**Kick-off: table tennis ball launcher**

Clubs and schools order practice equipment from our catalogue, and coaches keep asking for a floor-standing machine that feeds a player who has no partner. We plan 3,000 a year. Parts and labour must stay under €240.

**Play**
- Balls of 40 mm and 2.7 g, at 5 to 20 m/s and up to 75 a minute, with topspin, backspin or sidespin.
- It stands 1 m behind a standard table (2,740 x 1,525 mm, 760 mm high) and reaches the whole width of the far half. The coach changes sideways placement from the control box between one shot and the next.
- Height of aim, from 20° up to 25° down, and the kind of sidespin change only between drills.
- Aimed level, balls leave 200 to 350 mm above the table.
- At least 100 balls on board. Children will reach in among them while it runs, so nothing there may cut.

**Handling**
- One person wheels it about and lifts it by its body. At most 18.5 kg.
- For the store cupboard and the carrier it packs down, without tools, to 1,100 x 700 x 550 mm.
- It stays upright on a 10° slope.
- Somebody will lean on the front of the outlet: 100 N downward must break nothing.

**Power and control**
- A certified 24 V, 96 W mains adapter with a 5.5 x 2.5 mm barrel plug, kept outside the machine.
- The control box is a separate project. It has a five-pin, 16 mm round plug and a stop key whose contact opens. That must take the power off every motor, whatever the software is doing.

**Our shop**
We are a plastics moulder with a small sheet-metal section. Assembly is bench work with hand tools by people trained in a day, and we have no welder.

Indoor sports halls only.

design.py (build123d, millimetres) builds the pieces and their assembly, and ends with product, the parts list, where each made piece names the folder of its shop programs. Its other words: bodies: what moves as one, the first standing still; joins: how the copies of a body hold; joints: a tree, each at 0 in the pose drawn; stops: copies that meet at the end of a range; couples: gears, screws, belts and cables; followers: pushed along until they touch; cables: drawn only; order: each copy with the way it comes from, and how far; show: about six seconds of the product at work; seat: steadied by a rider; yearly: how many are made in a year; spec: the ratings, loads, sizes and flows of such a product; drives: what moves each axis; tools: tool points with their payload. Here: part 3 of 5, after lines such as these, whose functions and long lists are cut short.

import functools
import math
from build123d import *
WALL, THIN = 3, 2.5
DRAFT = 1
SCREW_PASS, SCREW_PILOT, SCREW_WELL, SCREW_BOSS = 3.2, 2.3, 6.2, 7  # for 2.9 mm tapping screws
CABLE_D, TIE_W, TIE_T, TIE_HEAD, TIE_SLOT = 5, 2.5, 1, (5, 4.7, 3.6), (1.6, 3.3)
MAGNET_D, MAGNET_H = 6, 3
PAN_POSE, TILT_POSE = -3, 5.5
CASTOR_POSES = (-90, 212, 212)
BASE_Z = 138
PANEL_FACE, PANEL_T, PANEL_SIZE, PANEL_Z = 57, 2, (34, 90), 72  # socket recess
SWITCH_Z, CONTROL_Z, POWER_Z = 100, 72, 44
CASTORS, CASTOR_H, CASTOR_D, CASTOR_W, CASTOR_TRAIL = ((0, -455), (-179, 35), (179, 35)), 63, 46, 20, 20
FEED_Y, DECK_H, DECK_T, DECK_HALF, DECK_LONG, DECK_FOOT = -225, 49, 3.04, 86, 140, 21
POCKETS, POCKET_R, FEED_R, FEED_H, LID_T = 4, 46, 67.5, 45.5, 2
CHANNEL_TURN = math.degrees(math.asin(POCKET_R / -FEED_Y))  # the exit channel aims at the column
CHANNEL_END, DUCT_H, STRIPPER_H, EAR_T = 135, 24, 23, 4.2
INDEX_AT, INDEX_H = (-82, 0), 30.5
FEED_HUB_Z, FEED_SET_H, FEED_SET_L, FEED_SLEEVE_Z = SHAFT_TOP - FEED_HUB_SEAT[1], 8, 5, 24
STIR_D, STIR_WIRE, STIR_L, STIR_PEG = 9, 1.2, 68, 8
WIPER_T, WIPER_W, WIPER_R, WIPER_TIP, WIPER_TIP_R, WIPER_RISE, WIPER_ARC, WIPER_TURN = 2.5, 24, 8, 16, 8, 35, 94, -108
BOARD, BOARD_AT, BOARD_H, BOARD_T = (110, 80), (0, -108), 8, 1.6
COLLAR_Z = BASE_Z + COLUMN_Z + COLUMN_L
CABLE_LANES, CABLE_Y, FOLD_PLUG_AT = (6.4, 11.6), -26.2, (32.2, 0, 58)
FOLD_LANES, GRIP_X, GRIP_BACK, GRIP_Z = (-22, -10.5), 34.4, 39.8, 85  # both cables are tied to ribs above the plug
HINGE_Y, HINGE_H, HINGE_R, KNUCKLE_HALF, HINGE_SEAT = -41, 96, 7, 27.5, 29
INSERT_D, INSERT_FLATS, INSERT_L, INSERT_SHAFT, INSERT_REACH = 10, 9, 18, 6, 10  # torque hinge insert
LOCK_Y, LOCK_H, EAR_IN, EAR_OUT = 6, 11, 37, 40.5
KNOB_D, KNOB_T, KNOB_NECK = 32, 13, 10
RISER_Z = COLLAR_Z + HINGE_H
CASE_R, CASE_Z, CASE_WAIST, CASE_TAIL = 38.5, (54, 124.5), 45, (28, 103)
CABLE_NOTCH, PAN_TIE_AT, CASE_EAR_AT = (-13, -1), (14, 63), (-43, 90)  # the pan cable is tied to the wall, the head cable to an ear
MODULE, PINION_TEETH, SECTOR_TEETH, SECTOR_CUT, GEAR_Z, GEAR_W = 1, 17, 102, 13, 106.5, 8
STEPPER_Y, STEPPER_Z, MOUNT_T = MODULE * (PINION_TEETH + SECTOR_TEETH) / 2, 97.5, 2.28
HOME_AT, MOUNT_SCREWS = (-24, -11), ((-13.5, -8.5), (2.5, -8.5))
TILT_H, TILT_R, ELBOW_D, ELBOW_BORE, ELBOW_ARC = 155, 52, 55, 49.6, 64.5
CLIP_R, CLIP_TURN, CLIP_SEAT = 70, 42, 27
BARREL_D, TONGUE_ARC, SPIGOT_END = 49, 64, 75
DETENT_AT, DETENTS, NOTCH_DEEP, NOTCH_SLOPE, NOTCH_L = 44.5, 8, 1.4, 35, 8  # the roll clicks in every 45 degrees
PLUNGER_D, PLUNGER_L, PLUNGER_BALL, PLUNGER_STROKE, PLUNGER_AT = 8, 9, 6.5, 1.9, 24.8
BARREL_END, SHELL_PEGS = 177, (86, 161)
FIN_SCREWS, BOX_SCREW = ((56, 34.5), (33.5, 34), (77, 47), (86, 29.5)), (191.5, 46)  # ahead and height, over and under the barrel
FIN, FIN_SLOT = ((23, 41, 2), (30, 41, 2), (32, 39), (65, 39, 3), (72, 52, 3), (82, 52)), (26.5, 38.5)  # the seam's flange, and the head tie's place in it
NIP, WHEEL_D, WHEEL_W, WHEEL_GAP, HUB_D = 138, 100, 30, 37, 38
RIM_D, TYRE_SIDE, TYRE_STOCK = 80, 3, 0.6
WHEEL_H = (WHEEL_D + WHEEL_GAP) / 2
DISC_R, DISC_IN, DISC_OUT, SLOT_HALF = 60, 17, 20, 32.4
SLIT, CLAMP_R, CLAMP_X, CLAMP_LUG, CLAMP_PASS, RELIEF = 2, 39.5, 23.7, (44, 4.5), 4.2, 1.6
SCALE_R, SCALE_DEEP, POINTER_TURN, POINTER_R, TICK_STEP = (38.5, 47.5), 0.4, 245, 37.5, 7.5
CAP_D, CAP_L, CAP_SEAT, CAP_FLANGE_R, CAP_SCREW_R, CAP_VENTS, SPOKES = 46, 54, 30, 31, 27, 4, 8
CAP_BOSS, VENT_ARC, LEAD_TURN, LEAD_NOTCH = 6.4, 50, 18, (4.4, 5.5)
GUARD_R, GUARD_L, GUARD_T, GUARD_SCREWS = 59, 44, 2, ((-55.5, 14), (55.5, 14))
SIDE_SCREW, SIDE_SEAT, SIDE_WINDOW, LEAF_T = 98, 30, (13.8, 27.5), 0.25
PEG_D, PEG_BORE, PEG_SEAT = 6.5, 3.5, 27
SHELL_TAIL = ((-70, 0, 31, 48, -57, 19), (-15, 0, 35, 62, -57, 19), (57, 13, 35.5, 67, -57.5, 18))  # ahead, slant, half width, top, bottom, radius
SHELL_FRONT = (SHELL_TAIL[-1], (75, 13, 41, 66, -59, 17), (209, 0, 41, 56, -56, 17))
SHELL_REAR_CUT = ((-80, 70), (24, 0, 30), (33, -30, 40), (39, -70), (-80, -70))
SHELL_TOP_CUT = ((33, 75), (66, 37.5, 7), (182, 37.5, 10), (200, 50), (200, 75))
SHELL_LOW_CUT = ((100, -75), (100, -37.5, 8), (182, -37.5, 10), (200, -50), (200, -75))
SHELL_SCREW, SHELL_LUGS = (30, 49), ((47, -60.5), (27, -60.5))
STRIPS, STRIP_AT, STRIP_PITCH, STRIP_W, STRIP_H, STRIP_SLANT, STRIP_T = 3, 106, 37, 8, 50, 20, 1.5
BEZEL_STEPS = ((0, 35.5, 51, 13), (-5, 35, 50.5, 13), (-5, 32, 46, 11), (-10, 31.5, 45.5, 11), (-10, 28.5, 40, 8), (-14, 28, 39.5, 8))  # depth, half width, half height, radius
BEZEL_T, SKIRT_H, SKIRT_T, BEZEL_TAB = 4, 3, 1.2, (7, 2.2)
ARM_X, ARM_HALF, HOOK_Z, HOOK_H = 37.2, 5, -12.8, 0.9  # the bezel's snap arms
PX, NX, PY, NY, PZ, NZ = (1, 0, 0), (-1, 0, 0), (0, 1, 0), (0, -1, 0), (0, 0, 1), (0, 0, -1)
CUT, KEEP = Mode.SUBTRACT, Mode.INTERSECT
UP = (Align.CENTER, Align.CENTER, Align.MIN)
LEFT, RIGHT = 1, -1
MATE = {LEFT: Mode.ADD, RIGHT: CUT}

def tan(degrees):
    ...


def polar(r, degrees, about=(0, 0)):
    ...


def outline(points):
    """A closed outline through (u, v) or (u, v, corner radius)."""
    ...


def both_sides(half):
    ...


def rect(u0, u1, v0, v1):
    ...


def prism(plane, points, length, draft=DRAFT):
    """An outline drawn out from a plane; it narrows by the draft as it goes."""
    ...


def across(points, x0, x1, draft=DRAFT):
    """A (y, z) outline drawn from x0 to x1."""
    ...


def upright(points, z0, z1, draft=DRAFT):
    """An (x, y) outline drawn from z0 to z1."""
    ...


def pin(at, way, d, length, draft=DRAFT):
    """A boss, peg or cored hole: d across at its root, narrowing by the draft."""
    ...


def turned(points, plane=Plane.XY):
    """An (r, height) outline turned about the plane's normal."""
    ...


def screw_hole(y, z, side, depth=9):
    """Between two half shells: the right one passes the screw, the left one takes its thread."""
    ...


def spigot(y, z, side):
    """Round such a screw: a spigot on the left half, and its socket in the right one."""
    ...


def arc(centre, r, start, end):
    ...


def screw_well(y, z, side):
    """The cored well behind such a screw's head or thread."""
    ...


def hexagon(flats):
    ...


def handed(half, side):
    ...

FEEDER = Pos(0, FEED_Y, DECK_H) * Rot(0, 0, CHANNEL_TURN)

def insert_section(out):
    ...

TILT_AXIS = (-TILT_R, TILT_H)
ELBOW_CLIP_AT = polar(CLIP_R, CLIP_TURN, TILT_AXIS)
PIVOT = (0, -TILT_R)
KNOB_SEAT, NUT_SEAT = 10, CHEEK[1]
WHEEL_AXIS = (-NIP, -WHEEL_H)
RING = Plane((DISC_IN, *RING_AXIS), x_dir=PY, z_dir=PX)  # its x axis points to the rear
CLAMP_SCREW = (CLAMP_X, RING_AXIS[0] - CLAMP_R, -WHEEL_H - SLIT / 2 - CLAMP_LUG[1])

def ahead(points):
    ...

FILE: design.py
def tyre_moulding(stock=TYRE_STOCK):
    rim, w, tread = RIM_D / 2 + 0.03, WHEEL_W / 2, WHEEL_D / 2 + stock
    web = w - TYRE_SIDE + 0.03
    return turned([(rim + 0.3, -w), (tread - 0.3, -w, 3), (tread, 0), (tread - 0.3, w, 3), (HUB_D / 2 + 0.1, w), (HUB_D / 2 + 0.04, web), (rim, web, 1)])


def make_tyre():
    """A 10 mm tread, glued to the hub's rim and side, and then turned true to the hub's bore. It grows 0.5 mm at 6,000 rpm."""
    with BuildPart() as tyre:
        add(tyre_moulding())
        Cylinder(WHEEL_D / 2, WHEEL_W, mode=KEEP)
    return tyre.part


def guard_body(inset):
    r = GUARD_R - inset
    return turned([(0, -inset), (r + inset * tan(2), -inset), (r - (GUARD_L - inset) * tan(2), GUARD_L - inset, 2.5 - inset), (0, GUARD_L - inset)])


def guard_cuts():
    return [upright(rect(-70, 70, -70, 0), 0, GUARD_L + 1, -DRAFT), pin((0, 0, GUARD_L - 5), PZ, HUB_D + 2, 6, 0)]


def guard_bosses(out):
    """Their inner sides draw off the core, and their outer sides out of the cavity."""
    with BuildPart() as bosses:
        add([pin((x, y, 0), PZ, 6.6 if out else 5.6, GUARD_L, 0.6 if out else -0.6) for x, y in GUARD_SCREWS])
        add(guard_body(GUARD_T / 2), mode=CUT if out else KEEP)
    return bosses.part


def make_guard():
    """Its rim lies on z = 0, and it covers the wheel's +y half."""
    with BuildPart() as guard:
        add(guard_body(0))
        add(guard_body(GUARD_T), mode=CUT)
        add([guard_bosses(False), guard_bosses(True)])
        add(guard_cuts(), mode=CUT)
        for x, y in GUARD_SCREWS:
            add([pin((x, y, 0), PZ, SCREW_PILOT + 0.1, 9, 0.6), pin((x, y, GUARD_L), NZ, 3.6, GUARD_L - 11, 0.6)], mode=CUT)
    return guard.part


def lead_notch():
    wide, high = LEAD_NOTCH
    return Rot(0, 0, LEAD_TURN) * upright(rect(CAP_D / 2 - WALL, CAP_FLANGE_R + 1, -wide / 2, wide / 2), 0, high)


def make_motor_cap():
    """It is the handle by which the motor holder is turned, and carries the pointer."""
    r = CAP_D / 2
    with BuildPart() as cap:
        add(turned([(r - 1.4, 0), (CAP_FLANGE_R, 0), (CAP_FLANGE_R - 0.1, THIN), (r + 0.6, THIN, 0.6), (r - 0.4, CAP_L, 2), (r - 5, CAP_L),
            (r - 5.5, CAP_L - 0.6), (0, CAP_L - 0.6), (0, CAP_L - 2.6), (r - 2.4, CAP_L - 2.6, 1)]))
        add(Rot(0, 0, POINTER_TURN) * upright([(CAP_FLANGE_R - 2, -4), (POINTER_R + 1.2, 0, 0.8), (CAP_FLANGE_R - 2, 4)], 0, THIN))
        with PolarLocations(CAP_SCREW_R, 4):
            Cylinder(SCREW_PASS / 2, 2 * THIN, mode=CUT)
        add(lead_notch(), mode=CUT)
        with BuildSketch(Plane.XY.offset(CAP_L - 3)):
            for turn in range(0, 360, 360 // CAP_VENTS):
                SlotArc(arc((0, 0), r - 4.25, turn - VENT_ARC / 2, turn + VENT_ARC / 2), 1.2)
        extrude(amount=3, taper=-DRAFT, mode=CUT)
    return cap.part


def shell_outline(slant, half, top, low, r, inset):
    k, fall = 1 / math.cos(math.radians(slant)), half * tan(2)
    return both_sides([(0, (low + inset) * k), (half - inset, (low + fall + inset) * k, r - inset),
        (half - inset, (top - fall - inset) * k, r - inset), (0, (top - inset) * k)])


def shell_section(s, slant, *sizes):
    return (Pos(0, -s, 0) * Rot(90 - slant, 0, 0) * outline(shell_outline(slant, *sizes))).face().outer_wire()


def mouth_outline(inset):
    return shell_outline(*SHELL_FRONT[-1][1:], inset)


@functools.cache
def shell_body(inset):
    past = lambda row, by: (row[0] + by, *row[1:])
    tail, front = (past(SHELL_TAIL[0], -inset), *SHELL_TAIL[1:]), (*SHELL_FRONT[:-1], past(SHELL_FRONT[-1], inset))
    with BuildPart() as body:
        add(Solid.make_loft([shell_section(*row, inset) for row in tail]))
        add(Solid.make_loft([shell_section(*row, inset) for row in front], ruled=True))
    return body.part


SHELL_HALF, SHELL_END = SHELL_FRONT[-1][2], SHELL_FRONT[-1][0]


def strip_window(k):
    with BuildPart() as window:
        for x, back, out in ((SHELL_HALF - THIN - 0.5, -0.7, 0.1), (SHELL_HALF + 0.5, 4.8, 0.3)):  # its rear edge is bevelled
            with BuildSketch(Plane(Pos(x, -STRIP_AT - k * STRIP_PITCH, 0) * Rot(-STRIP_SLANT, 0, 0) * Plane.YZ.location)):
                add(outline(rect(-STRIP_W / 2 - out, STRIP_W / 2 + 1 + back, -STRIP_H / 2 - out, STRIP_H / 2 + out)))
        loft()
    return window.part

def shell_cuts():
    wheel_notch = across(rect(-NIP, DISC_R + 1.5 - NIP, -75, -40), 0, DISC_OUT + 1.5)
    return [*[across(ahead(cut), 0, 50, -DRAFT) for cut in (SHELL_REAR_CUT, SHELL_TOP_CUT, SHELL_LOW_CUT)], wheel_notch, *[strip_window(k) for k in range(STRIPS)]]


def shell_rebate():
    """The bezel's skirt lies in it."""
    start = SHELL_END - SKIRT_H
    return prism(Plane.XZ.offset(start), rect(-50, 50, -70, 70), 10, 0) - prism(Plane.XZ.offset(start), mouth_outline(SKIRT_T + 0.1), SKIRT_H - 0.3, 0)


@functools.cache
def shell_skin():
    with BuildPart() as skin:
        add(shell_body(0))
        add(shell_body(THIN), mode=CUT)
        add(pin((0, -SHELL_SCREW[0], SHELL_SCREW[1]), PX, 9.4, 40, -0.6) & shell_body(THIN / 2))
        split(bisect_by=Plane.YZ)
        add([*shell_cuts(), shell_rebate()], mode=CUT)
        add([pin((SHELL_HALF - 1, -s, 0), NX, PEG_D, SHELL_HALF - 1 - PEG_SEAT, 0.6) for s in SHELL_PEGS])
        add([pin((PEG_SEAT, -s, 0), PX, PEG_BORE, SHELL_HALF - THIN - PEG_SEAT, 0.6) for s in SHELL_PEGS], mode=CUT)
        x, y = ARM_X + 0.15, -SHELL_END - HOOK_Z - 0.2
        add(upright([(x, y), (x + 1.7, y), (x + 1.7, y - 4.5), (x, y - 1)], -ARM_HALF - 1, ARM_HALF + 1, 0))  # the bezel's hook snaps over it
    return skin.part


def make_shell_half(side):
    """Its two pegs bear on the barrel. Three screws draw the halves together at the tail, and the bezel holds them at the mouth."""
    (s, h), (first, lug_h), (last, _) = SHELL_SCREW, *SHELL_LUGS
    with BuildPart() as half:
        add(shell_skin())
        add(across(rect(-first, 5 - last, lug_h + 3.7, lug_h + 5.8), 0, 7))
        for lug_s, _ in SHELL_LUGS:
            add(across([(-lug_s - 3.3, lug_h + 4.5), (-lug_s - 3.3, lug_h - 3.3, 2), (-lug_s + 3.3, lug_h - 3.3, 2), (-lug_s + 3.3, lug_h + 4.5)],
                0, WALL if side == RIGHT else 6.9))
        add(spigot(-s, h, side), mode=MATE[side])
        add([screw_hole(-s, h, side), screw_well(-s, h, side), *[screw_hole(-lug_s, lug_h, side) for lug_s, _ in SHELL_LUGS]], mode=CUT)
    return handed(half.part, side)


def make_shell_left():
    return make_shell_half(LEFT)


def make_shell_right():
    return make_shell_half(RIGHT)


def make_red_strip():
    """Its flange is glued behind the shell's wall, and its bar fills the window."""
    with BuildPart() as bar:
        with BuildSketch():
            RectangleRounded(STRIP_W + 7, STRIP_H + 6, 3)
        extrude(amount=STRIP_T)
        with BuildSketch():
            RectangleRounded(STRIP_W, STRIP_H, 1)
        extrude(amount=0.5 - THIN, taper=2)
    return bar.part


def stepped(rows):
    """A stack of rounded rectangles: pairs of (z, half width, half height, radius)."""
    with BuildPart() as stack:
        for pair in zip(rows[::2], rows[1::2]):
            for z, half, high, r in pair:
                with BuildSketch(Plane.XY.offset(z)):
                    RectangleRounded(2 * half, 2 * high, r)
            loft()
    return stack.part


def make_bezel():
    """Its skirt goes over the shells' front edge, which lies at z = 0, and its stepped funnel into their mouth. A blade frees its hooks through the wheel opening."""
    funnel = [(z + BEZEL_T, *size) for z, *size in BEZEL_STEPS]
    behind = [(min(z - 2 * (k < 5), 0), w + 2.2, h + 1.6, c + 2.2) for k, (z, w, h, c) in enumerate(funnel)]
    x, tip, low = ARM_X, HOOK_Z - 4.7, -SKIRT_H
    hook = [(x, HOOK_Z), (x + HOOK_H, HOOK_Z), (x + HOOK_H, HOOK_Z - 0.8), (x - 0.3, tip)]
    with BuildPart() as arm:
        add(prism(Plane.XZ.offset(-ARM_HALF), [(x - 1.4, low), (x - 1.4, 0), (x + HOOK_H + 0.1, 0), (x + HOOK_H + 0.05, low), (x, low), *hook, (x - 1.15, tip)],
            2 * ARM_HALF, 0))
        add(upright(rect(30, 45, -ARM_HALF, ARM_HALF), 0, tip - 1), mode=KEEP)
    with BuildPart() as bezel:
        add(upright(mouth_outline(0), low, BEZEL_T))
        fillet(bezel.edges().group_by(Axis.Z)[-1], 2.5)
        add(upright(mouth_outline(SKIRT_T), low, 0, 0), mode=CUT)
        add([stepped(behind), arm.part, arm.part.mirror(Plane.YZ)])
        add(stepped(funnel), mode=CUT)
        fillet(bezel.faces().sort_by(Axis.Z)[-1].inner_wires()[0].edges(), 1)
        (top, _, high, _), (foot, *_), (wide, out) = *funnel[2:4], BEZEL_TAB
        tab = upright(rect(-wide / 2, wide / 2, high - out, high + 1), foot - 0.5, top - 0.5)
        add([tab, tab.mirror(Plane.XZ)])
    return bezel.part


# ================================================================ Bought parts
def pan_head(d, length, head, high, point=False):
    """Its head bears on z = 0. A point makes it a tapping screw."""
    r = d / 2
    tip = [(0.2 * r, -length), (r, 0.8 * d - length)] if point else [(0.77 * r, -length), (r, 0.12 * d - length)]
    with BuildPart() as screw:
        add(turned([(0, -length), *tip, (r, 0), (head / 2, 0), (head / 2, 0.5 * high), (0.31 * head, high), (0, high)]))
        with BuildSketch(Plane.XY.offset(high)):
            Rectangle(0.5 * head, 0.13 * head)
            Rectangle(0.13 * head, 0.5 * head)
        extrude(amount=-0.5 * high, mode=CUT)
    return screw.part


def tapping_screw(length, d=2.9):
    return pan_head(d, length, round(1.89 * d, 1), round(0.83 * d, 1), True)


def machine_screw(d, length):
    """ISO 7045."""
    return pan_head(d, length, *{3: (5.6, 2.4), 4: (8, 3.1), 5: (9.5, 3.7)}[d])


def cap_screw(d, length):
    """ISO 4762."""
    head, key = {4: (7, 3), 5: (8.5, 4), 6: (10, 5)}[d]
    with BuildPart() as screw:
        add(turned([(0, -length), (d / 2 - 0.6, -length), (d / 2, 0.6 - length), (d / 2, 0), (head / 2, 0), (head / 2, 0.9 * d), (0.45 * head, d), (0, d)]))
        with BuildSketch(Plane.XY.offset(d)):
            RegularPolygon(key / 2, 6, major_radius=False)
        extrude(amount=-0.55 * d, mode=CUT)
    return screw.part


def set_screw(d, length):
    """ISO 4026. Its socket's end lies on z = 0."""
    with BuildPart() as screw:
        add(turned([(0, -length), (0.38 * d, -length), (d / 2, 0.12 * d - length), (d / 2, 0), (0, 0)]))
        add(upright(hexagon(d / 2), 0, -d / 2, 0), mode=CUT)
    return screw.part


def hex_nut(d, flats, high, collar=0):
    with BuildPart() as nut:
        with BuildSketch():
            RegularPolygon(flats / 2, 6, major_radius=False)
        extrude(amount=high)
        if collar:
            Cylinder(0.47 * flats, high + collar, align=UP)
        Cylinder(d / 2, high + collar, align=UP, mode=CUT)
    return nut.part


def washer(bore, outside, t):
    return turned(rect(bore / 2, outside / 2, 0, t))


def o_ring(bore, cord):
    with BuildPart() as body:
        Torus((bore + cord) / 2, cord / 2)
    return body.part


def magnet():
    with BuildPart() as disc:
        Cylinder(MAGNET_D / 2, MAGNET_H, align=UP)
        chamfer(disc.edges().filter_by(GeomType.CIRCLE), 0.2)
    return disc.part


def plunger():
    """The sleeve of a ball plunger, with its mouth on z = 0. Its rolled lip keeps the ball."""
    r, ball = PLUNGER_D / 2, PLUNGER_BALL / 2
    lip = math.sqrt(ball ** 2 - (ball - PLUNGER_STROKE - 0.4) ** 2)
    return turned([(lip, 0), (r - 0.3, 0), (r, 0.3), (r, PLUNGER_L, 0.5), (0, PLUNGER_L), (0, PLUNGER_BALL), (ball + 0.05, PLUNGER_BALL), (ball + 0.05, 0.4), (lip, 0.4)])


def plunger_ball():
    with BuildPart() as ball:
        Sphere(PLUNGER_BALL / 2)
    return ball.part


def balancing_putty():
    """A dab inside the wheel's rim. The balancing machine gives its mass and its place, and leaves 2 g mm at most."""
    rim = lambda z: (RIM_D / 2 - 2 - 0.4 * (z + WHEEL_W / 2) / (WHEEL_W - TYRE_SIDE - THIN), z)
    with BuildPart() as dab:
        with BuildSketch(Plane.XZ):
            add(outline([rim(-12), rim(-6), (RIM_D / 2 - 3.2, -7), (RIM_D / 2 - 3.2, -11)]))
        revolve(axis=Axis.Z, revolution_arc=8)
    return dab.part


def cable_tie(long, wide=CABLE_D):
    """Drawn shut round a web, whose back lies on x = 0, and round what lies on the web. Its tail is cut off."""
    (head_long, head_wide, head_high), r, t = TIE_HEAD, CABLE_D / 2 - 0.1, TIE_T
    with BuildPart() as tie:
        add(upright([(-t, -wide / 2 - t, t), (long + t, -wide / 2 - t, r + t), (long + t, wide / 2 + t, r + t), (-t, wide / 2 + t, t)], -TIE_W / 2, TIE_W / 2, 0))
        add(upright(rect(long, long + head_high, -head_long / 2, head_long / 2), -head_wide / 2, head_wide / 2, 0))
        add(upright([(0, -wide / 2), (long, -wide / 2, r), (long, wide / 2, r), (0, wide / 2)], -TIE_W, TIE_W, 0), mode=CUT)
    return tie.part


CLIP_T, CLIP_W, CLIP_REACH = 1.2, 10, 10.5


def cable_clip():
    """A P-clip. It lies on z = 0, screwed through both legs at the origin, and the cable runs along y."""
    loop = (-CLIP_REACH, CABLE_D / 2 + CLIP_T)
    with BuildPart() as clip:
        add(upright([(-CLIP_REACH, -CLIP_W / 2), (CLIP_W / 2, -CLIP_W / 2, 4), (CLIP_W / 2, CLIP_W / 2, 4), (-CLIP_REACH, CLIP_W / 2)], 0, 2 * CLIP_T, 0))
        with BuildSketch(Plane.XZ), Locations(loop):
            Circle(CABLE_D / 2 + CLIP_T)
        extrude(amount=CLIP_W / 2, both=True)
        add([pin((loop[0], -CLIP_W, loop[1]), PY, CABLE_D, 2 * CLIP_W, 0), pin((0, 0, 0), PZ, 4.4, 2 * CLIP_T, 0)], mode=CUT)
    return clip.part


def stirring_spring():
    """Wound close, and limp: 1 N at its tip lays it over."""
    return washer(STIR_D - 2 * STIR_WIRE, STIR_D, STIR_L)


def hinge_insert():
    """The case of a torque hinge insert. It seats on z = 0, and its six flats key it."""
    with BuildPart() as case:
        extrude(insert_section(0), INSERT_L)
        chamfer(case.edges().group_by(Axis.Z)[0], 0.4)
        add(pin((0, 0, 0), PZ, INSERT_SHAFT - 0.04, INSERT_L, 0), mode=CUT)  # its spring clips grip the shaft
    return case.part


def hinge_insert_shaft():
    """Its knurled end is pressed into the riser's knuckle."""
    r, knurl, end = INSERT_SHAFT / 2, INSERT_SHAFT / 2 + 0.03, KNUCKLE_HALF - HINGE_SEAT - INSERT_REACH
    return turned([(0, end), (r - 0.5, end), (knurl, end + 0.8), (knurl, end + INSERT_REACH - 1), (r, end + INSERT_REACH - 0.5), (r, INSERT_L), (0, INSERT_L)])


def knob(stud):
    """It bears on z = 0; its M6 stud points down."""
    r, top = KNOB_D / 2 - 1, KNOB_NECK + KNOB_T
    face = [(r, top, 0.5), (9, top), (9, top - 0.8), (7.5, top - 0.8), (7.5, top), (0, top)]
    return turned([(0, -stud), (2.4, -stud), (3, 0.6 - stud), (3, 0), (7, 0), (7.5, KNOB_NECK - 2), (r, KNOB_NECK), *face])


def knob_rim():
    r, top = KNOB_D / 2, KNOB_NECK + KNOB_T
    return turned([(r - 1, KNOB_NECK), (r, KNOB_NECK + 1), (r, top - 1.5), (r - 1, top - 0.5)])


CASTOR_AXLE = (CASTOR_TRAIL, 0, CASTOR_D / 2 - CASTOR_H)
CASTOR_WHEEL = Plane(CASTOR_AXLE, z_dir=PY)


def castor_head():
    """It seats on z = 0, with its M10 x 15 stem upward."""
    with BuildPart() as head:
        add(turned([(0, 15), (4, 15), (5, 14), (5, 0), (12, 0), (16.5, -1.5), (17.5, -5), (6, -5), (6, -13.4), (8.5, -13.4), (8.5, -15), (0, -15)]))
        with Locations((0, 0, -2.2)), PolarLocations(14, 10):
            Sphere(2.4)
    return head.part


def castor_seal():
    return turned([(6, -5), (17.8, -5, 0.8), (17.8, -8, 0.8), (6, -8)])


def castor_fork():
    """The wheel trails toward +x, under the ribbed brake pedal."""
    x, _, z = CASTOR_AXLE
    half = CASTOR_W / 2 + 1.5
    cheek = [(-13, -9), (-12, -24, 14), (x - 4, z - 9, 6), (x + 7, z - 3, 5), (x + 7, z + 11), (41, z + 12, 5), (41, -17, 4), (14, -9)]
    pedal = [(30, -14), (40, -15), (47, -19), (63, -20.5, 1), (63, -24, 1), (46, -24), (39, -20.5), (30, -17)]
    with BuildPart() as fork:
        add(turned([(6.1, -8.2), (17, -8.2), (16.5, -13.2), (6.1, -13.2)]))
        for y in (-half, half + 2):
            add(prism(Plane.XZ.offset(-y), cheek, 2, 0))
        add(prism(Plane.XZ.offset(-half), [(14, -9.5), (32, -14.4), (31.5, -16.4), (13, -12)], 2 * half, 0))
        add(prism(Plane.XZ.offset(-half - 2.5), pedal, 2 * half + 5, 0))
        for k in range(4):
            add(pin((49 + 3.8 * k, -half - 2, -19.3 - 0.38 * k), PY, 2, 2 * half + 4, 0))
        add(pin((x, -half, z), PY, 6, 2 * half, 0))
        for side in (-1, 1):
            add([pin((u, side * (half + 2), v), (0, side, 0), d, t, 15) for u, v, d, t in ((x, z, 10, 3), (24, -20, 5, 1.2), (36, -22.5, 5, 1.2))])
    return fork.part


def castor_wheel():
    w = CASTOR_W / 2
    side = [(3.1, w + 1.3), (6, w + 1.3), (6.5, w - 4), (15, w - 4), (15.5, w), (18, w)]
    return turned([*side, *[(r, -h) for r, h in side[::-1]]], CASTOR_WHEEL)


def castor_tyre():
    w = CASTOR_W / 2
    return turned([(18, -w), (CASTOR_D / 2, -w, 4), (CASTOR_D / 2, w, 4), (18, w)], CASTOR_WHEEL)


SENSOR_T, SENSOR_H, SENSOR_NOSE, SENSOR_TAIL = 1.6, 5, 13, 5


def sensor_case(nose):
    """It lies on z = 0, screwed through its tab at the origin, with its nose toward +x."""
    side = ((-SENSOR_TAIL, 0), *nose, (SENSOR_NOSE, SENSOR_H), (3.5, SENSOR_H), (3.5, SENSOR_T), (-SENSOR_TAIL, SENSOR_T))
    with BuildPart() as case:
        add(prism(Plane.XZ.offset(-4.5), side, 9, 0))
        add(pin((0, 0, 0), PZ, SCREW_PASS, SENSOR_T, 0), mode=CUT)
    return case.part


def hall_sensor():
    """Each magnet passes within 5 mm and brings 50 mT or more, three times what switches it. Balls and light do nothing to it."""
    return sensor_case([(SENSOR_NOSE, 0)])


def optical_sensor():
    """It looks 45 degrees downward."""
    with BuildPart() as sensor:
        add(sensor_case([(SENSOR_NOSE - 3, 0), (SENSOR_NOSE, 3)]))
        add([pin((SENSOR_NOSE - 1.5, y, 1.5), (-1, 0, 1), 3, 1.2, 0) for y in (-2, 2)], mode=CUT)
    return sensor.part


INLINE, INLINE_EAR = (24, 13, 7), 4
INLINE_ENDS = [(x, INLINE_EAR + INLINE[1] / 2, INLINE[2] / 2) for x in (-INLINE[0] / 2, INLINE[0] / 2)]


def inline_plug():
    """A keyed socket with its plug latched in. It lies on z = 0, screwed through its ear at the origin."""
    (long, wide, high), e = INLINE, INLINE_EAR
    with BuildPart() as pair:
        add(upright(rect(-long / 2, e, e, e + wide), 0, high, 0))
        add(upright(rect(e, long / 2, e + 0.6, e + wide - 0.6), 0.6, high - 0.6, 0))
        add(upright(rect(-e, long / 2 - 2, e + wide - 0.6, e + wide + 1.4), 2, high - 2, 0))  # latch
        add(upright([(-e, -e, 3.5), (e, -e, 3.5), (e, e), (-e, e)], 0, SENSOR_T, 0))
        add(pin((0, 0, 0), PZ, SCREW_PASS, SENSOR_T, 0), mode=CUT)
    return pair.part


FOLD_SOCKETS, FOLD_PLUG_Z = [(-1.5, y) for y in FOLD_LANES], (-4, 10, 20)


def fold_plug():
    """Two keyed sockets in one block, with their plugs latched in from above. Its ear lies on z = 0, screwed at the origin."""
    low, seam, high = FOLD_PLUG_Z
    (x, front), (_, rear) = FOLD_SOCKETS
    with BuildPart() as block:
        add(upright(rect(x - 3.2, x + 3.2, front - 5.6, rear + 6.6), low, seam, 0))
        for x, y in FOLD_SOCKETS:
            add([upright(rect(x - 2.8, x + 2.8, y - 5, y + 5), seam, high, 0), upright(rect(x - 4.6, x - 2.8, y - 1.5, y + 1.5), seam - 4, high - 2, 0)])
        add(upright([(-3.2, -4), (1.7, -4), (3.2, -2), (3.2, 3.2, 3), (-3.2, 3.2, 3)], 0, SENSOR_T, 0))
        add(pin((0, 0, 0), PZ, SCREW_PASS, SENSOR_T, 0), mode=CUT)
    return block.part


# ---- Wheel motor
DC_MOTOR_D = 35.8  # can diameter
DC_MOTOR_FLATS = []  # thickness over the can's flats; none if it is round
DC_MOTOR_BODY = 50  # length of the can and its end cap
DC_MOTOR_CAP = 7  # length of the end cap
DC_MOTOR_TABS = 6  # length of the terminals behind it
DC_MOTOR_SHAFT = 3.175  # shaft diameter, round
DC_MOTOR_SHAFT_L = 13  # shaft's end from the front
DC_MOTOR_BOSS = 13  # boss round the shaft, diameter
DC_MOTOR_BOSS_H = 4.5  # boss height
DC_MOTOR_SCREWS = [-12.5, 12.5]  # threads in the front from the middle, along x; none if it is clamped
DC_MOTOR_THREAD = 3  # their thread
DC_MOTOR_VENTS = [12]  # cooling windows in the can, height; none if closed


def dc_motor_helper(width, top, length):
    with BuildSketch(Plane.XY.offset(top)) as outline:
        Circle(width / 2)
        for flats in DC_MOTOR_FLATS:
            Rectangle(width + 1, flats + width - DC_MOTOR_D, mode=Mode.INTERSECT)
    return extrude(outline.sketch, -length)


def make_dc_motor_motor():
    top = Align.CENTER, Align.CENTER, Align.MAX
    with BuildPart() as motor:
        add(dc_motor_helper(DC_MOTOR_D, 0, DC_MOTOR_BODY - DC_MOTOR_CAP))
        fillet(motor.faces().sort_by(Axis.Z)[-1].edges(), 0.9)  # the can is drawn from sheet
        add(dc_motor_helper(DC_MOTOR_D - 1, DC_MOTOR_CAP - DC_MOTOR_BODY, DC_MOTOR_CAP))  # plastic end cap
        Cylinder(DC_MOTOR_BOSS / 2, DC_MOTOR_BOSS_H, align=(Align.CENTER, Align.CENTER, Align.MIN))
        with Locations((0, 0, -DC_MOTOR_BODY)):
            Cylinder(DC_MOTOR_BOSS / 2, DC_MOTOR_TABS / 2, align=top)  # rear bearing
        Cylinder(DC_MOTOR_SHAFT / 2 + 0.02, 3 * DC_MOTOR_BODY, mode=Mode.SUBTRACT)
        with Locations((-DC_MOTOR_D * 0.33, 0, -DC_MOTOR_BODY), (DC_MOTOR_D * 0.33, 0, -DC_MOTOR_BODY)):
            Box(0.4, DC_MOTOR_D * 0.1, DC_MOTOR_TABS, align=top)  # terminals
        for x in DC_MOTOR_SCREWS:
            with Locations((x, 0, 0)):
                Cylinder(DC_MOTOR_THREAD / 2, 6, mode=Mode.SUBTRACT)
        for high in DC_MOTOR_VENTS:
            with Locations((0, DC_MOTOR_D / 2, -high), (0, -DC_MOTOR_D / 2, -high)):
                Box(DC_MOTOR_D * 0.35, 4, high, mode=Mode.SUBTRACT)
    return motor.part


def make_dc_motor_shaft():
    tail = DC_MOTOR_BODY + DC_MOTOR_TABS / 2 + 0.5  # it stands out of the rear bearing, and is backed there while the stub is pressed on
    with BuildPart() as shaft:
        with Locations((0, 0, -tail)):
            Cylinder(DC_MOTOR_SHAFT / 2, DC_MOTOR_SHAFT_L + tail, align=(Align.CENTER, Align.CENTER, Align.MIN))
        chamfer(shaft.edges().group_by(Axis.Z)[-1], 0.2)
    return shaft.part


# ---- Feed motor
GEAR_MOTOR_SPUR_D = 37  # gearbox diameter
GEAR_MOTOR_SPUR_GEARS = 26.5  # gearbox length
GEAR_MOTOR_SPUR_CAN = 34.5  # motor diameter
GEAR_MOTOR_SPUR_CAN_L = 30.8  # motor length behind the gearbox
GEAR_MOTOR_SPUR_OFF = 7  # shaft from the gearbox's middle
GEAR_MOTOR_SPUR_SHAFT = 6  # shaft diameter
GEAR_MOTOR_SPUR_FLAT = 5.5  # shaft over its flat
GEAR_MOTOR_SPUR_SHAFT_L = 21  # shaft's end from the front
GEAR_MOTOR_SPUR_FLAT_L = 12  # length of the flat
GEAR_MOTOR_SPUR_BOSS = 12  # boss round the shaft, diameter
GEAR_MOTOR_SPUR_BOSS_H = 6  # boss height
GEAR_MOTOR_SPUR_RING = 31  # circle of the six M3 threads, diameter
GEAR_MOTOR_SPUR_ENCODER = 0  # length of the encoder, 0 without


def make_gear_motor_spur_motor():
    end = -GEAR_MOTOR_SPUR_GEARS - GEAR_MOTOR_SPUR_CAN_L
    top = Align.CENTER, Align.CENTER, Align.MAX
    with BuildPart() as motor:
        with Locations((0, -GEAR_MOTOR_SPUR_OFF, 0)):
            Cylinder(GEAR_MOTOR_SPUR_D / 2, 3, align=top)  # front plate
            Cylinder(GEAR_MOTOR_SPUR_D / 2 - 0.3, GEAR_MOTOR_SPUR_GEARS, align=top)
            with Locations((0, 0, 1 - GEAR_MOTOR_SPUR_GEARS)):
                Cylinder(GEAR_MOTOR_SPUR_D / 2, 1, align=top)
            with Locations((0, 0, -GEAR_MOTOR_SPUR_GEARS)):
                Cylinder(GEAR_MOTOR_SPUR_CAN / 2, GEAR_MOTOR_SPUR_CAN_L, align=top)
            with PolarLocations(GEAR_MOTOR_SPUR_RING / 2, 6, 30):
                Cylinder(1.5, 6, mode=Mode.SUBTRACT)
        fillet(motor.edges().filter_by(GeomType.CIRCLE).group_by(Axis.Z)[0], 2)
        Cylinder(GEAR_MOTOR_SPUR_BOSS / 2, GEAR_MOTOR_SPUR_BOSS_H, align=(Align.CENTER, Align.CENTER, Align.MIN))
        Cylinder(GEAR_MOTOR_SPUR_SHAFT / 2 + 0.03, 2 * GEAR_MOTOR_SPUR_BOSS_H, mode=Mode.SUBTRACT)
        with Locations((0, -GEAR_MOTOR_SPUR_OFF, end)):
            Cylinder(5, 2.5, align=top)  # rear bearing
        with Locations((-11, -GEAR_MOTOR_SPUR_OFF, end), (11, -GEAR_MOTOR_SPUR_OFF, end)):
            Box(0.5, 3, 6, align=top)  # terminals
        if GEAR_MOTOR_SPUR_ENCODER:
            with Locations((0, -GEAR_MOTOR_SPUR_OFF, end - 2.5)):
                Cylinder(GEAR_MOTOR_SPUR_CAN / 2 - 1, 1.6, align=top)  # its board, on the rear bearing and terminals
                Cylinder(7, GEAR_MOTOR_SPUR_ENCODER - 2.5, align=top)  # magnet on the motor's rear shaft
                with Locations((0, -11, 0)):
                    Box(15, 6, 7, align=top)  # plug for six wires
    return motor.part


def make_gear_motor_spur_shaft():
    with BuildPart() as shaft:
        with Locations((0, 0, -GEAR_MOTOR_SPUR_BOSS_H + 0.1)):
            Cylinder(GEAR_MOTOR_SPUR_SHAFT / 2, GEAR_MOTOR_SPUR_SHAFT_L + GEAR_MOTOR_SPUR_BOSS_H - 0.1, align=(Align.CENTER, Align.CENTER, Align.MIN))
        chamfer(shaft.edges().group_by(Axis.Z)[-1], 0.5)
        with Locations((0, GEAR_MOTOR_SPUR_FLAT - GEAR_MOTOR_SPUR_SHAFT / 2, GEAR_MOTOR_SPUR_SHAFT_L - GEAR_MOTOR_SPUR_FLAT_L)):
            Box(GEAR_MOTOR_SPUR_SHAFT, GEAR_MOTOR_SPUR_SHAFT, GEAR_MOTOR_SPUR_FLAT_L, align=(Align.CENTER, Align.MIN, Align.MIN), mode=Mode.SUBTRACT)
    return shaft.part


# ---- Pan motor
STEPPER_NEMA_S = 42.3  # side of the square flange
STEPPER_NEMA_L = 40  # body length behind the flange's face
STEPPER_NEMA_P = 31  # pitch of the four screw holes
STEPPER_NEMA_HOLE = 3  # screw hole: thread's diameter (NEMA 8 to 17, tapped) or through hole (23, 34)
STEPPER_NEMA_DEEP = 4.5  # depth of the screw hole
STEPPER_NEMA_PILOT = 22  # centring boss's diameter
STEPPER_NEMA_PH = 2  # centring boss's height
STEPPER_NEMA_D = 5  # shaft diameter
STEPPER_NEMA_SL = 24  # shaft's length from the flange's face
STEPPER_NEMA_FLAT = 4.5  # from the flat, or the keyway's floor, to the shaft's far side; equal to D if round
STEPPER_NEMA_CUT = 5  # width of the flat or keyway
STEPPER_NEMA_CL = 15  # length of the flat or keyway from the shaft's end
STEPPER_NEMA_FRONT = 8  # front end cap's thickness
STEPPER_NEMA_REAR = 9  # rear end cap's thickness
STEPPER_NEMA_CH = 4.5  # chamfer of the four corners
STEPPER_NEMA_HEAD = 0  # room cut in the corners for screw heads, radius; 0 if the holes are tapped
STEPPER_NEMA_WIRE = 1.2  # lead's outer diameter


def stepper_nema_helper(top, tall):
    """A length of the body behind the flange, with room for the screw heads."""
    with BuildPart() as block:
        with Locations((0, 0, top - tall / 2)):
            Box(STEPPER_NEMA_S, STEPPER_NEMA_S, tall)
        chamfer(block.edges().filter_by(Axis.Z), STEPPER_NEMA_CH)
        if STEPPER_NEMA_HEAD:
            for a in (45, 135, 225, 315):
                with Locations(Location((0, 0, 0), (0, 0, a)) * Location((STEPPER_NEMA_P * 0.7071, 0, top - tall / 2))):
                    Cylinder(STEPPER_NEMA_HEAD, tall, mode=Mode.SUBTRACT)
                    Box(STEPPER_NEMA_S, 2 * STEPPER_NEMA_HEAD, tall, align=(Align.MIN, Align.CENTER, Align.CENTER), mode=Mode.SUBTRACT)
    return block.part


def make_stepper_nema_caps():
    with BuildPart() as caps:
        with Locations((0, 0, -STEPPER_NEMA_FRONT / 2)):
            Box(STEPPER_NEMA_S, STEPPER_NEMA_S, STEPPER_NEMA_FRONT)
        chamfer(caps.edges().filter_by(Axis.Z), STEPPER_NEMA_CH)
        with Locations((0, 0, STEPPER_NEMA_PH / 2)):
            Cylinder(STEPPER_NEMA_PILOT / 2, STEPPER_NEMA_PH)
        with Locations((0, 0, STEPPER_NEMA_PH)):
            Hole(STEPPER_NEMA_D / 2 + 0.1, STEPPER_NEMA_PH + STEPPER_NEMA_FRONT - 1)
            CounterBoreHole(STEPPER_NEMA_D / 2 + 0.1, STEPPER_NEMA_D * 0.9, 0.6, STEPPER_NEMA_PH + 1)  # shallow recess in front of the bearing
        with Locations(*[(x, y, 0) for x in (-STEPPER_NEMA_P / 2, STEPPER_NEMA_P / 2) for y in (-STEPPER_NEMA_P / 2, STEPPER_NEMA_P / 2)]):
            Hole(STEPPER_NEMA_HOLE / 2, STEPPER_NEMA_DEEP)
        add(stepper_nema_helper(STEPPER_NEMA_REAR - STEPPER_NEMA_L, STEPPER_NEMA_REAR))
        with Locations((0, -STEPPER_NEMA_S / 2, STEPPER_NEMA_REAR * 0.6 - STEPPER_NEMA_L)):
            Box(4 * STEPPER_NEMA_WIRE + 1.5, 4, STEPPER_NEMA_WIRE + 1.5, mode=Mode.SUBTRACT)  # where the leads come out
        if not STEPPER_NEMA_HEAD:
            with Locations(*[(x, y, -STEPPER_NEMA_L + 0.6) for x in (-STEPPER_NEMA_P / 2, STEPPER_NEMA_P / 2) for y in (-STEPPER_NEMA_P / 2, STEPPER_NEMA_P / 2)]):
                Cylinder((STEPPER_NEMA_S - STEPPER_NEMA_P) / 4, 1.2, mode=Mode.SUBTRACT)  # the case screws' heads lie in these
    return caps.part


def make_stepper_nema_stator():
    return stepper_nema_helper(-STEPPER_NEMA_FRONT, STEPPER_NEMA_L - STEPPER_NEMA_FRONT - STEPPER_NEMA_REAR)


def make_stepper_nema_shaft():
    low = 1.2 - STEPPER_NEMA_FRONT
    with BuildPart() as shaft:
        with Locations((0, 0, (STEPPER_NEMA_SL + low) / 2)):
            Cylinder(STEPPER_NEMA_D / 2, STEPPER_NEMA_SL - low)
        chamfer(shaft.edges().group_by(Axis.Z)[-1], 0.06 * STEPPER_NEMA_D)
        if STEPPER_NEMA_FLAT < STEPPER_NEMA_D:
            with Locations((0, STEPPER_NEMA_FLAT - STEPPER_NEMA_D / 2, STEPPER_NEMA_SL - STEPPER_NEMA_CL / 2)):
                Box(STEPPER_NEMA_CUT, STEPPER_NEMA_D, STEPPER_NEMA_CL, align=(Align.CENTER, Align.MIN, Align.CENTER), mode=Mode.SUBTRACT)
    return shaft.part


def make_stepper_nema_leads():
    with BuildPart() as leads:  # the first 12 mm of about 300
        with Locations(*[Location((k * STEPPER_NEMA_WIRE * 1.05, -STEPPER_NEMA_S / 2 - 5, STEPPER_NEMA_REAR * 0.6 - STEPPER_NEMA_L), (90, 0, 0))
            for k in (-1.5, -0.5, 0.5, 1.5)]):
            Cylinder(STEPPER_NEMA_WIRE / 2, 14)
    return leads.part


# ---- Power socket
DC_PANEL_SOCKET_PIN = 2.45  # centre pin
DC_PANEL_SOCKET_MOUTH = 6.3  # opening for the plug
DC_PANEL_SOCKET_FLANGE = 13.8  # flange diameter
DC_PANEL_SOCKET_FLANGE_H = 2  # flange height
DC_PANEL_SOCKET_NECK = 12  # major diameter of the neck's thread
DC_PANEL_SOCKET_FLATS = 11  # across the neck's two flats
DC_PANEL_SOCKET_LEN = 14  # neck length behind the panel's front
DC_PANEL_SOCKET_DEEP = 10  # depth that the plug enters
DC_PANEL_SOCKET_PANEL = 2  # panel thickness as drawn
DC_PANEL_SOCKET_NUT = 14  # nut, across flats
DC_PANEL_SOCKET_NUT_H = 4.3  # nut height
DC_PANEL_SOCKET_TAGS = [[0, 0], [0, -4], [0, 4]]  # solder tags, as [x, y]: centre pin, sleeve, switch
DC_PANEL_SOCKET_TAG = [2.2, 0.4, 4.5]  # tag: width, thickness, length


def make_dc_panel_socket_body():
    with BuildPart() as body:
        Cylinder(DC_PANEL_SOCKET_NECK / 2, DC_PANEL_SOCKET_LEN, align=(Align.CENTER, Align.CENTER, Align.MAX))
        Box(DC_PANEL_SOCKET_NECK, DC_PANEL_SOCKET_FLATS, 2 * DC_PANEL_SOCKET_LEN, mode=Mode.INTERSECT)  # two flats keep it from turning
        Cylinder(DC_PANEL_SOCKET_FLANGE / 2, DC_PANEL_SOCKET_FLANGE_H, align=(Align.CENTER, Align.CENTER, Align.MIN))
        chamfer(body.edges().group_by(Axis.Z)[-1], 0.5)
        with Locations((0, 0, DC_PANEL_SOCKET_FLANGE_H)):
            Cylinder(DC_PANEL_SOCKET_MOUTH / 2, DC_PANEL_SOCKET_DEEP, align=(Align.CENTER, Align.CENTER, Align.MAX), mode=Mode.SUBTRACT)
    return body.part


def make_dc_panel_socket_metal():
    wide, thick, long = DC_PANEL_SOCKET_TAG
    with BuildPart() as metal:
        with Locations((0, 0, DC_PANEL_SOCKET_FLANGE_H - DC_PANEL_SOCKET_DEEP)):
            Cylinder(DC_PANEL_SOCKET_PIN / 2, DC_PANEL_SOCKET_DEEP - 1, align=(Align.CENTER, Align.CENTER, Align.MIN))
        fillet(metal.edges().group_by(Axis.Z)[-1], 0.3 * DC_PANEL_SOCKET_PIN)
        for x, y in DC_PANEL_SOCKET_TAGS:
            with Locations((x, y, -DC_PANEL_SOCKET_LEN - long / 2)):
                Box(wide, thick, long)
            with Locations(Location((x, y, -DC_PANEL_SOCKET_LEN - 0.65 * long), (90, 0, 0))):
                Cylinder(0.28 * wide, 2, mode=Mode.SUBTRACT)  # wire eye
    return metal.part


def make_dc_panel_socket_nut():
    with BuildPart() as nut:
        with BuildSketch(Plane.XY.offset(-DC_PANEL_SOCKET_PANEL)):
            RegularPolygon(DC_PANEL_SOCKET_NUT / 2, 6, major_radius=False, rotation=30)
            Circle(DC_PANEL_SOCKET_NECK / 2 + 0.02, mode=Mode.SUBTRACT)
        extrude(amount=-DC_PANEL_SOCKET_NUT_H)
    return nut.part


# ---- Main switch
ROCKER_SWITCH_L = 21  # rim length, in front of the panel
ROCKER_SWITCH_W = 15  # rim width
ROCKER_SWITCH_RIM = 2  # rim thickness
ROCKER_SWITCH_CUT_L = 19.2  # cut-out length
ROCKER_SWITCH_CUT_W = 13  # cut-out width
ROCKER_SWITCH_PANEL_MIN = 0.8  # thinnest panel
ROCKER_SWITCH_PANEL_MAX = 2.5  # thickest panel
ROCKER_SWITCH_DEPTH = 12.5  # body depth behind the panel's front, without the tabs
ROCKER_SWITCH_TILT = 10  # tilt of the rocker to either side
ROCKER_SWITCH_TAB_W = 4.8  # width of the push-on tabs
ROCKER_SWITCH_TAB_L = 7.5  # length of the tabs
ROCKER_SWITCH_TABS = [[0, 0], [7, 0]]  # tabs' places, x and y


def make_rocker_switch_housing():
    with BuildPart() as housing:
        with Locations((0, 0, ROCKER_SWITCH_RIM / 2)):
            Box(ROCKER_SWITCH_L, ROCKER_SWITCH_W, ROCKER_SWITCH_RIM)
        fillet(housing.edges().filter_by(Axis.Z), 1)
        chamfer(housing.faces().sort_by(Axis.Z)[-1].edges(), 0.5)
        with Locations((0, 0, -ROCKER_SWITCH_DEPTH / 2)):
            Box(ROCKER_SWITCH_CUT_L - 0.3, ROCKER_SWITCH_CUT_W - 0.3, ROCKER_SWITCH_DEPTH)
        with BuildSketch(Plane.XZ):  # snap wedges at both ends; their slopes take every panel thickness
            end = ROCKER_SWITCH_CUT_L / 2 - 0.2
            Polygon((end, -ROCKER_SWITCH_PANEL_MIN), (end + 0.75, -ROCKER_SWITCH_PANEL_MAX - 0.4), (end, -ROCKER_SWITCH_DEPTH * 0.65), align=None)
            mirror(about=Plane.YZ)
        extrude(amount=ROCKER_SWITCH_CUT_W * 0.22, both=True)
        with Locations((0, 0, -2.5 - ROCKER_SWITCH_L / 10)):  # well for the rocker
            Box(ROCKER_SWITCH_CUT_L - 2.3, ROCKER_SWITCH_CUT_W - 1.7, ROCKER_SWITCH_L, align=(Align.CENTER, Align.CENTER, Align.MIN), mode=Mode.SUBTRACT)
        with Locations(Location((0, 0, ROCKER_SWITCH_RIM / 2), (90, 0, 0))):
            Cylinder(0.65, ROCKER_SWITCH_CUT_W - 0.8, mode=Mode.SUBTRACT)  # the rocker's pivots snap in here
        with Locations(*[(x, y, -ROCKER_SWITCH_DEPTH - ROCKER_SWITCH_TAB_L / 2) for x, y in ROCKER_SWITCH_TABS]):
            Box(0.8, ROCKER_SWITCH_TAB_W, ROCKER_SWITCH_TAB_L)
        with Locations(*[Location((x, y, -ROCKER_SWITCH_DEPTH - ROCKER_SWITCH_TAB_L * 0.6), (0, 90, 0)) for x, y in ROCKER_SWITCH_TABS]):
            Cylinder(ROCKER_SWITCH_TAB_W / 7, 2, mode=Mode.SUBTRACT)
    return housing.part


def make_rocker_switch_rocker():
    r, slope = ROCKER_SWITCH_CUT_L / 2 - 1.3, math.tan(math.radians(ROCKER_SWITCH_TILT))
    top = ROCKER_SWITCH_RIM / 2 + 0.3  # height of the V's bottom above the pivot
    with BuildPart() as level:
        with BuildSketch(Plane.XZ):
            Circle(r)
            Polygon((0, top), (r, top + r * slope), (r, -2), (-r, -2), (-r, top + r * slope), align=None, mode=Mode.INTERSECT)
        extrude(amount=ROCKER_SWITCH_CUT_W / 2 - 1, both=True)
        with Locations(Location((0, 0, 0), (90, 0, 0))):
            Cylinder(0.6, ROCKER_SWITCH_CUT_W - 0.9)
        with BuildSketch(Plane(Location((0.55 * r, 0, top + 0.55 * r * slope), (0, -ROCKER_SWITCH_TILT, 0)))):
            Rectangle(r * 0.4, 0.6)  # I: on
        extrude(amount=-0.2, mode=Mode.SUBTRACT)
        with BuildSketch(Plane(Location((-0.55 * r, 0, top + 0.55 * r * slope), (0, ROCKER_SWITCH_TILT, 0)))):
            Circle(r * 0.2)  # O: off
            Circle(r * 0.2 - 0.5, mode=Mode.SUBTRACT)
        extrude(amount=-0.2, mode=Mode.SUBTRACT)
    with BuildPart() as rocker:
        with Locations(Location((0, 0, ROCKER_SWITCH_RIM / 2), (0, -ROCKER_SWITCH_TILT, 0))):
            add(level.part)
    return rocker.part


# ---- Socket for the control box
CIRCULAR_GX_RING = 5  # pins on the circle
CIRCULAR_GX_MID = 0  # pins in the middle, 0 or 1
CIRCULAR_GX_PC = 7.6  # pins' circle
CIRCULAR_GX_PIND = 1.5  # pin diameter
CIRCULAR_GX_THREAD = 16  # thread, pitch 1 mm
CIRCULAR_GX_FRONT = 11.5  # from the panel's back to the front end
CIRCULAR_GX_FLANGE = 19  # flange diameter
CIRCULAR_GX_FT = 2.5  # flange thickness
CIRCULAR_GX_REAR = 16  # diameter behind the flange
CIRCULAR_GX_BACK = 7.5  # from the panel's back to the insert's end
CIRCULAR_GX_CUP = 4.5  # length of the solder cups
CIRCULAR_GX_L = 23.5  # length overall
CIRCULAR_GX_INSIDE = 13.2  # bore for the plug
CIRCULAR_GX_NUT = 18  # nut across flats
CIRCULAR_GX_NUTT = 2  # nut thickness


def make_circular_gx_shell():
    with BuildPart() as shell:
        with BuildSketch(Plane.XY.offset(-CIRCULAR_GX_BACK)):
            Circle(CIRCULAR_GX_REAR / 2)
        extrude(amount=CIRCULAR_GX_BACK)
        with BuildSketch(Plane.XY.offset(-CIRCULAR_GX_FT)):
            Circle(CIRCULAR_GX_FLANGE / 2)
        extrude(amount=CIRCULAR_GX_FT)
        with BuildSketch():
            Circle(CIRCULAR_GX_THREAD / 2)
        extrude(amount=CIRCULAR_GX_FRONT)
        chamfer(shell.faces().sort_by(Axis.Z)[-1].edges(), 0.4)
        Cylinder(CIRCULAR_GX_INSIDE / 2, 3 * CIRCULAR_GX_L, mode=Mode.SUBTRACT)
        with Locations((0, CIRCULAR_GX_INSIDE / 2, 0)):  # the slot for the plug's key
            Box(2.2, 1.2, CIRCULAR_GX_FRONT + 1, align=(Align.CENTER, Align.CENTER, Align.MIN), mode=Mode.SUBTRACT)
    return shell.part


def make_circular_gx_insert():
    with BuildPart() as insert:
        with Locations((0, 0, -CIRCULAR_GX_BACK)):
            Cylinder(CIRCULAR_GX_INSIDE / 2 + 0.015, CIRCULAR_GX_BACK + 1, align=(Align.CENTER, Align.CENTER, Align.MIN))
        with PolarLocations(CIRCULAR_GX_PC / 2, CIRCULAR_GX_RING, start_angle=90 + 180 / CIRCULAR_GX_RING):
            Cylinder(CIRCULAR_GX_PIND / 2 - 0.01, 3 * CIRCULAR_GX_L, mode=Mode.SUBTRACT)
        if CIRCULAR_GX_MID:
            Cylinder(CIRCULAR_GX_PIND / 2 - 0.01, 3 * CIRCULAR_GX_L, mode=Mode.SUBTRACT)
    return insert.part

def make_circular_gx_pins():
    with BuildPart() as pins:
        with BuildSketch(Plane.XY.offset(-CIRCULAR_GX_BACK - CIRCULAR_GX_CUP)) as ends:
            with PolarLocations(CIRCULAR_GX_PC / 2, CIRCULAR_GX_RING, start_angle=90 + 180 / CIRCULAR_GX_RING):
                Circle(CIRCULAR_GX_PIND / 2)
            if CIRCULAR_GX_MID:
                Circle(CIRCULAR_GX_PIND / 2)
        extrude(amount=CIRCULAR_GX_L - 2)
        chamfer(pins.faces().group_by(Axis.Z)[-1].edges(), 0.2 * CIRCULAR_GX_PIND)
        with BuildSketch(Plane.XY.offset(-CIRCULAR_GX_BACK - CIRCULAR_GX_CUP)):  # hollow ends for the solder
            with PolarLocations(CIRCULAR_GX_PC / 2, CIRCULAR_GX_RING, start_angle=90 + 180 / CIRCULAR_GX_RING):
                Circle(0.32 * CIRCULAR_GX_PIND)
            if CIRCULAR_GX_MID:
                Circle(0.32 * CIRCULAR_GX_PIND)
        extrude(amount=CIRCULAR_GX_CUP - 0.5, mode=Mode.SUBTRACT)
    return pins.part


def make_circular_gx_nut():
    with BuildPart() as nut:
        with BuildSketch(Plane.XY.offset(2)):
            RegularPolygon(CIRCULAR_GX_NUT / 2, 6, major_radius=False)
            Circle(CIRCULAR_GX_THREAD / 2 + 0.04, mode=Mode.SUBTRACT)
        extrude(amount=CIRCULAR_GX_NUTT)
    return nut.part


# ---- Standoff
HEXAGON_STANDOFF_MALE_M = 3  # both threads, major diameter
HEXAGON_STANDOFF_MALE_PITCH = 0.5  # thread pitch
HEXAGON_STANDOFF_MALE_L = 8  # length of the hexagon, the height that it gives
HEXAGON_STANDOFF_MALE_STUD = 6  # stud length
HEXAGON_STANDOFF_MALE_AF = 5.5  # width across flats
HEXAGON_STANDOFF_MALE_DEPTH = 6  # female thread depth


def make_hexagon_standoff_male_standoff():
    up, down = (Align.CENTER, Align.CENTER, Align.MIN), (Align.CENTER, Align.CENTER, Align.MAX)
    with BuildPart() as standoff:
        Cylinder(0.59 * HEXAGON_STANDOFF_MALE_AF, HEXAGON_STANDOFF_MALE_L, align=up)
        chamfer(standoff.edges().filter_by(GeomType.CIRCLE), 0.08 * HEXAGON_STANDOFF_MALE_AF)  # turned ends, which cut the hexagon's corners
        with BuildSketch():
            RegularPolygon(HEXAGON_STANDOFF_MALE_AF / 2, 6, major_radius=False, rotation=30)
        extrude(amount=HEXAGON_STANDOFF_MALE_L, mode=Mode.INTERSECT)
        with Locations((0, 0, HEXAGON_STANDOFF_MALE_L)):
            Cylinder(HEXAGON_STANDOFF_MALE_M / 2, HEXAGON_STANDOFF_MALE_DEPTH, align=down, mode=Mode.SUBTRACT)  # female thread, at its major diameter
        Cylinder(HEXAGON_STANDOFF_MALE_M / 2 - 0.65 * HEXAGON_STANDOFF_MALE_PITCH, 1.5 * HEXAGON_STANDOFF_MALE_PITCH, align=down)  # undercut
        with Locations((0, 0, -1.5 * HEXAGON_STANDOFF_MALE_PITCH)):
            Cylinder(HEXAGON_STANDOFF_MALE_M / 2, HEXAGON_STANDOFF_MALE_STUD - 1.5 * HEXAGON_STANDOFF_MALE_PITCH, align=down)  # stud
        chamfer(standoff.edges().group_by(Axis.Z)[0], 0.6 * HEXAGON_STANDOFF_MALE_PITCH)
    return standoff.part


# ---- Roll stop pin
GROOVED_PIN_D = 3  # shank and drilled hole
GROOVED_PIN_L = 6  # length under the head
GROOVED_PIN_OVER = 3.2  # diameter over the ridges beside the grooves, before it is driven
GROOVED_PIN_DK = 5.2  # head diameter
GROOVED_PIN_K = 1.8  # head height
GROOVED_PIN_C = 0.9  # length of the tapered tip


def make_grooved_pin_pin():
    with BuildPart() as pin:
        with BuildSketch():
            Circle(GROOVED_PIN_D / 2)
            for side in (-17, 17):  # a ridge stands up on both sides of each groove
                with PolarLocations(GROOVED_PIN_OVER / 2 - 0.07 * GROOVED_PIN_D, 3, start_angle=side - 90):
                    Circle(0.07 * GROOVED_PIN_D)
            with PolarLocations(GROOVED_PIN_D / 2, 3, start_angle=-90):
                Rectangle(0.2 * GROOVED_PIN_D, 0.2 * GROOVED_PIN_D, rotation=45, mode=Mode.SUBTRACT)
        extrude(amount=-(GROOVED_PIN_L - GROOVED_PIN_C))
        with Locations((0, 0, -GROOVED_PIN_L + GROOVED_PIN_C / 2)):
            Cone(0.38 * GROOVED_PIN_D, 0.49 * GROOVED_PIN_D, GROOVED_PIN_C)
        with BuildSketch(Plane.XZ):
            with BuildLine():
                TangentArc((0, GROOVED_PIN_K), (GROOVED_PIN_DK / 2, 0), tangent=(1, 0))
                Polyline((GROOVED_PIN_DK / 2, 0), (0, 0), (0, GROOVED_PIN_K))
            make_face()
        revolve(axis=Axis.Z)
    return pin.part


# ================================================================ Where things stand
def facing(at, way, x_dir=None):
    """A place whose z axis points that way."""
    return Location(Plane(at, z_dir=way, x_dir=x_dir))


BASE = Pos(0, 0, BASE_Z)
DECK = BASE * Pos(0, FEED_Y, DECK_H)
FEED = BASE * FEEDER
FEED_MOTOR = DECK * Pos(0, 0, -DECK_T)
BEND = BASE * Pos(0, 0, DECK_H + DUCT_H) * Rot(0, 0, CHANNEL_TURN)
PCB = BASE * Pos(*BOARD_AT, BOARD_H)
SWITCH, CONTROL, POWER = (BASE * facing((0, PANEL_FACE - back, z), PY, PX) for z, back in ((SWITCH_Z, 0), (CONTROL_Z, PANEL_T), (POWER_Z, 0)))
CASTOR_PLACES = [Pos(x, y, CASTOR_H) * Rot(0, 0, turn) for (x, y), turn in zip(CASTORS, CASTOR_POSES)]
COLLAR = Pos(0, 0, COLLAR_Z)
RISER = Pos(0, 0, RISER_Z)
STEPPER = RISER * Pos(0, STEPPER_Y, STEPPER_Z)
PINION = STEPPER * Rot(0, 0, -PAN_POSE * SECTOR_TEETH / PINION_TEETH)
HOME_SENSOR = STEPPER * Pos(*HOME_AT, MOUNT_T) * Rot(0, 0, -90)
INDEX_SENSOR = FEED * Pos(*INDEX_AT, INDEX_H)
FEED_HUB = FEED * Pos(0, 0, FEED_HUB_Z)
PAN = RISER * Rot(0, 0, PAN_POSE)
HEAD = PAN * Pos(0, *TILT_AXIS) * Rot(-TILT_POSE, 0, 0) * Pos(0, 0, TILT_R)
BARRELS = [HEAD, HEAD * Rot(0, 180, 0)]  # the lower wheel's half, then the upper wheel's
WHEELS = [half * facing((0, *WHEEL_AXIS), NX, NZ) for half in BARRELS]  # z points away from the motor
MOTORS = [wheel * Pos(0, 0, -DISC_OUT) for wheel in WHEELS]
HOLDERS = [half * RING.location for half in BARRELS]
CAPS = [holder * Pos(0, 0, CAP_SEAT - DISC_IN) for holder in HOLDERS]
LEAF_AT = HEAD * facing((-SIDE_SEAT, -SIDE_SCREW, 0), NX, NY)
SHOT_SENSOR = HEAD * facing((SIDE_SEAT, -SIDE_SCREW, 0), PX, NY)
FOLD_PLUG = COLLAR * Pos(*FOLD_PLUG_AT)
INSERTS = [RISER * facing((side * HINGE_SEAT, HINGE_Y, 0), (side, 0, 0), PY) for side in (LEFT, RIGHT)]
WIPER = FEED * Pos(0, 0, FEED_H + LID_T) * Rot(0, 0, WIPER_TURN)
HEAD_PLUG = HEAD * facing((WALL, -FIN_SCREWS[0][0], FIN_SCREWS[0][1]), PX, PY)
DETENT_PLACES = [half * facing((0, -DETENT_AT, -PLUNGER_AT), NZ) for half in BARRELS]
BALL_SEAT = BARREL_D / 2 - NOTCH_DEEP + PLUNGER_BALL / 2 / math.cos(math.radians(NOTCH_SLOPE)) - PLUNGER_AT  # its middle, from the plunger's mouth
CLAMP_GRIP = SLIT + 2 * (CLAMP_LUG[1] - (CLAMP_X - DISC_IN) * tan(0.6))
CLAMPS = [half * facing((*CLAMP_SCREW[:2], -WHEEL_H), NZ, PY) for half in BARRELS]
COLLAR_TIE = COLLAR * facing((GRIP_BACK, sum(FOLD_LANES) / 2, GRIP_Z), PZ, NX)
PAN_TIE = RISER * facing((CASE_R, *PAN_TIE_AT), PY, NX)
CASE_TIE = RISER * Pos(0, *CASE_EAR_AT)
HEAD_TIE = HEAD * facing((-WALL, -FIN_SLOT[0], FIN_SLOT[1]), NY, PX)
CLIP = PAN * facing((CLIP_SEAT, *ELBOW_CLIP_AT), PX, (0, *polar(1, CLIP_TURN)))
FOLD_KNOB = RISER * facing((-EAR_OUT, LOCK_Y, LOCK_H), NX)
TILT_KNOB = HEAD * facing((-KNOB_SEAT, *PIVOT), NX)
FOLD_STUD, TILT_STUD = 14, 25
M3_WASHER_T = 0.5  # it keeps a motor screw this far short of the 3 mm that the DC motors allow
